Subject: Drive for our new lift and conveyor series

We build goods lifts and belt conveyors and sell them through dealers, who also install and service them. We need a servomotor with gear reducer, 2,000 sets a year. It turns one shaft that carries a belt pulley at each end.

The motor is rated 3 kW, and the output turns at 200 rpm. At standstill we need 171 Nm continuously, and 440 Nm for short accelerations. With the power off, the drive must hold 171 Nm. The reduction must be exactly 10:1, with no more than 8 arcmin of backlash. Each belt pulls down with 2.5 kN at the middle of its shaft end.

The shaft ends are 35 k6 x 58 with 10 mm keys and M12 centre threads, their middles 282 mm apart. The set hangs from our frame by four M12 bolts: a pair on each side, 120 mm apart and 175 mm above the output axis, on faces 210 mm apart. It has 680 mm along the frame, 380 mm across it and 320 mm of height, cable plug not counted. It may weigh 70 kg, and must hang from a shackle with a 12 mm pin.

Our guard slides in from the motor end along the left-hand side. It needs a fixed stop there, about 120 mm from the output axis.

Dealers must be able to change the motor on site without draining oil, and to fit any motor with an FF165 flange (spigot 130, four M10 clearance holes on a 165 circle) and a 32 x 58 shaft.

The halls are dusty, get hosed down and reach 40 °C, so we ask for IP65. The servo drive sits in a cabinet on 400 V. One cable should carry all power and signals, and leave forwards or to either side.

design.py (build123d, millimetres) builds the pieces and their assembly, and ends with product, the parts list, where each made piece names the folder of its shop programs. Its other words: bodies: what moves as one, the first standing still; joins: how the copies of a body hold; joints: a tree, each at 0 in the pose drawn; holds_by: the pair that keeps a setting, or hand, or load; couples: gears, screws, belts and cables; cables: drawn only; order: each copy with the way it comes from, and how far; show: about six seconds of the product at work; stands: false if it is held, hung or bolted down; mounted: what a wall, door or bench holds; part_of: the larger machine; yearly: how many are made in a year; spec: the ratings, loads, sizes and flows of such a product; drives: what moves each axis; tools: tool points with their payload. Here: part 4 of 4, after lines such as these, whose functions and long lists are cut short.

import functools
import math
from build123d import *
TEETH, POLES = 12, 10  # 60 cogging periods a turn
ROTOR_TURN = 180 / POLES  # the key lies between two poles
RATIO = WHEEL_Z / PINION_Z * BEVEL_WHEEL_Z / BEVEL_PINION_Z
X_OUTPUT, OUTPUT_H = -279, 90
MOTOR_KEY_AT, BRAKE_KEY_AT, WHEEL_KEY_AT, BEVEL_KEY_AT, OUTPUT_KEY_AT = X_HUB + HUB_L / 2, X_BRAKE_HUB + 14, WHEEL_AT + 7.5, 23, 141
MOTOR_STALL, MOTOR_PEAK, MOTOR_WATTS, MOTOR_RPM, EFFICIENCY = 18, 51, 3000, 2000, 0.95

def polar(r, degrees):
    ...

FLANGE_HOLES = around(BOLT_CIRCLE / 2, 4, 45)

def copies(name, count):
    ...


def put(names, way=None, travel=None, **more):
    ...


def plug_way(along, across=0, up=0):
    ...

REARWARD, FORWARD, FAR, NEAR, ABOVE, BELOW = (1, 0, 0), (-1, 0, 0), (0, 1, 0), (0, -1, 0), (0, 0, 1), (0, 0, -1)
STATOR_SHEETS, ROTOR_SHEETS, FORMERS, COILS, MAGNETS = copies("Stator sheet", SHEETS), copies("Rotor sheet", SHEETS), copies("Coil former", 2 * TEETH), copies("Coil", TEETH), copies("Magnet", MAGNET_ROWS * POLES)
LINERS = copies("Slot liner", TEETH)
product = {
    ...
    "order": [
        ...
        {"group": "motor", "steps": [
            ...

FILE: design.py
            {"group": "stator", "steps": [
                put("Stator shell-1"),
                {"group": "stator pack", "steps": [put(STATOR_SHEETS[0]), *[put(sheet, REARWARD, 5) for sheet in STATOR_SHEETS[1:]]]},
                put("@stator pack", REARWARD, 85),
                put("Stator pin-1", BELOW, 12),  # the registers are bored next, while the stack is still bare
                put(LINERS, REARWARD, 75),
                put(FORMERS[0::2], FORWARD, 15),
                put(FORMERS[1::2], REARWARD, 10),
                put(COILS, in_place="wound"),
                put("Winding board-1", REARWARD, 10),
                put("Lead duct-1", REARWARD, 10),
                put("Phase socket-1", REARWARD, 10),
            ]},
            put("@stator", REARWARD, 15),

            {"group": "rear end", "steps": [  # it is open at the front, where a feeler gauge reaches the brake's air gap
                put("Rear housing-1"),
                put("Housing O-ring-1", FORWARD, 10),
                put(["Rear bearing inner ring-1", "Rear bearing outer ring-1"], FORWARD, 85),
                put("Brake body-1", FORWARD, 75),
                put(copies("Brake screw", 4), REARWARD, 60),
                {"group": "rotor", "steps": [
                    put("Motor shaft-1"),
                    put("Balance plate-1", REARWARD, 175),
                    put("Rotor key-1", FAR, 15),
                    {"group": "rotor pack", "steps": [put(ROTOR_SHEETS[0]), *[put(sheet, REARWARD, 5) for sheet in ROTOR_SHEETS[1:]]]},
                    put("@rotor pack", REARWARD, 175),
                    put("Balance plate-2", REARWARD, 110),
                    put("Rotor ring-1", REARWARD, 110),
                    *[put(magnet, (0, *polar(1, 360 * k / POLES - ROTOR_TURN)), 15) for k, magnet in enumerate(MAGNETS)],
                    put("Bandage-1", in_place="wound"),
                    put(["Front bearing inner ring-1", "Front bearing outer ring-1"], FORWARD, 95),
                    put("Brake key-1", FAR, 15),
                    put("Brake armature-1", REARWARD, 85),
                    put("Small shim-1", REARWARD, 45),
                ]},
                put("@rotor", FORWARD, 110),
                put("Lock nut-2", REARWARD, 35),
            ]},
            put("@rear end", REARWARD, 245),
            put(copies("Tie screw", 4), REARWARD, 200),
            put("Motor seal-1", FORWARD, 70),
            put("Earth lug-1", REARWARD, 40),
            put("Earth washer-1", REARWARD, 40),
            put("Earth screw-1", REARWARD, 50),
            put("Connector O-ring-1", ABOVE, 10),
            put("Connector base-1", ABOVE, 15),
            put(copies("Connector screw", 4), ABOVE, 25),
            put("Connector elbow-1", ABOVE, 15),
            put(["Phase plug-1", "Brake plug-1"], REARWARD, 50),
            put(["Encoder case-1", "Encoder shaft-1"], REARWARD, 30),
            put("Encoder screw-1", REARWARD, 30),
            put("Encoder plug-1", path=[[0, 0, 6], [25, 0, 0]]),
            {"group": "encoder ring", "steps": [put("Encoder ring-1"), put("End O-ring-1", FORWARD, 10)]},
            put("@encoder ring", REARWARD, 25),
            put(copies("Ring screw", 2), REARWARD, 25),
            put("Torque support-1", REARWARD, 15),
            put(copies("Support screw", 4), REARWARD, 20),
            {"group": "rear cover", "steps": [put("Rear cover-1"), put("End O-ring-2", FORWARD, 10)]},
            put("@rear cover", REARWARD, 15),
            put(copies("Rear cover screw", 4), REARWARD, 35),
            put(["Rating label-1", "Warning label-1"], NEAR, 10),
            put("Motor key-1", FAR, 15),
            put("Clamp hub-1", FORWARD, 60),
            put("Clamp screw-1", ABOVE, 75),
        ]},
        put("@motor", REARWARD, 70),
        *[put(washer, path=[[5, 0, 0], [0, *at]]) for washer, at in zip(copies("Motor washer", 4), FLANGE_HOLES)],
        *[put(screw, path=[[34, 0, 0], [0, *at]]) for screw, at in zip(copies("Motor screw", 4), FLANGE_HOLES)],
        put("Access plug-1", ABOVE, 15),
        put("Access plug-2", NEAR, 15),
        {"group": "near plate", "steps": [put("Near plate-1"), put("Stop block-1", FAR, 10), put("Block screw-1", FAR, 25)]},
        put("@near plate", NEAR, 100),
        put(copies("Near plate screw", 4), NEAR, 50),
        put("Far plate-1", FAR, 90),
        put(copies("Far plate screw", 4), FAR, 70),
        put(copies("Output key", 2), REARWARD, 15),
        put(["Plug nut-1", "Plug sleeve-1", "Plug gland-1"], plug_way(1), 20),
    ],
    "show": [{"move": {"output": 360}, "seconds": 2.5}, {"move": {"output": 180}, "seconds": 1.5}, {"move": {"output": 0}, "seconds": 1.5}, {"move": {"connector": 45}, "seconds": 0.6}, {"move": {"connector": 0}, "seconds": 0.6}],
    "spec": {
        "grams": 60000,  # an estimate for the whole set, plates included
        "volts": 400,  # the drive's fused supply; the motor itself never lies on the mains
        "watts": MOTOR_WATTS,
        "ip": 65,
        "loads": [{"joint": "output", "newton_metres": round(MOTOR_STALL * RATIO * EFFICIENCY)}, {"on": "Output shaft-1", "newtons": 2500, "way": [0, 0, -1], "at": [X_OUTPUT, -OUTPUT_KEY_AT, OUTPUT_H]}],
    },
}
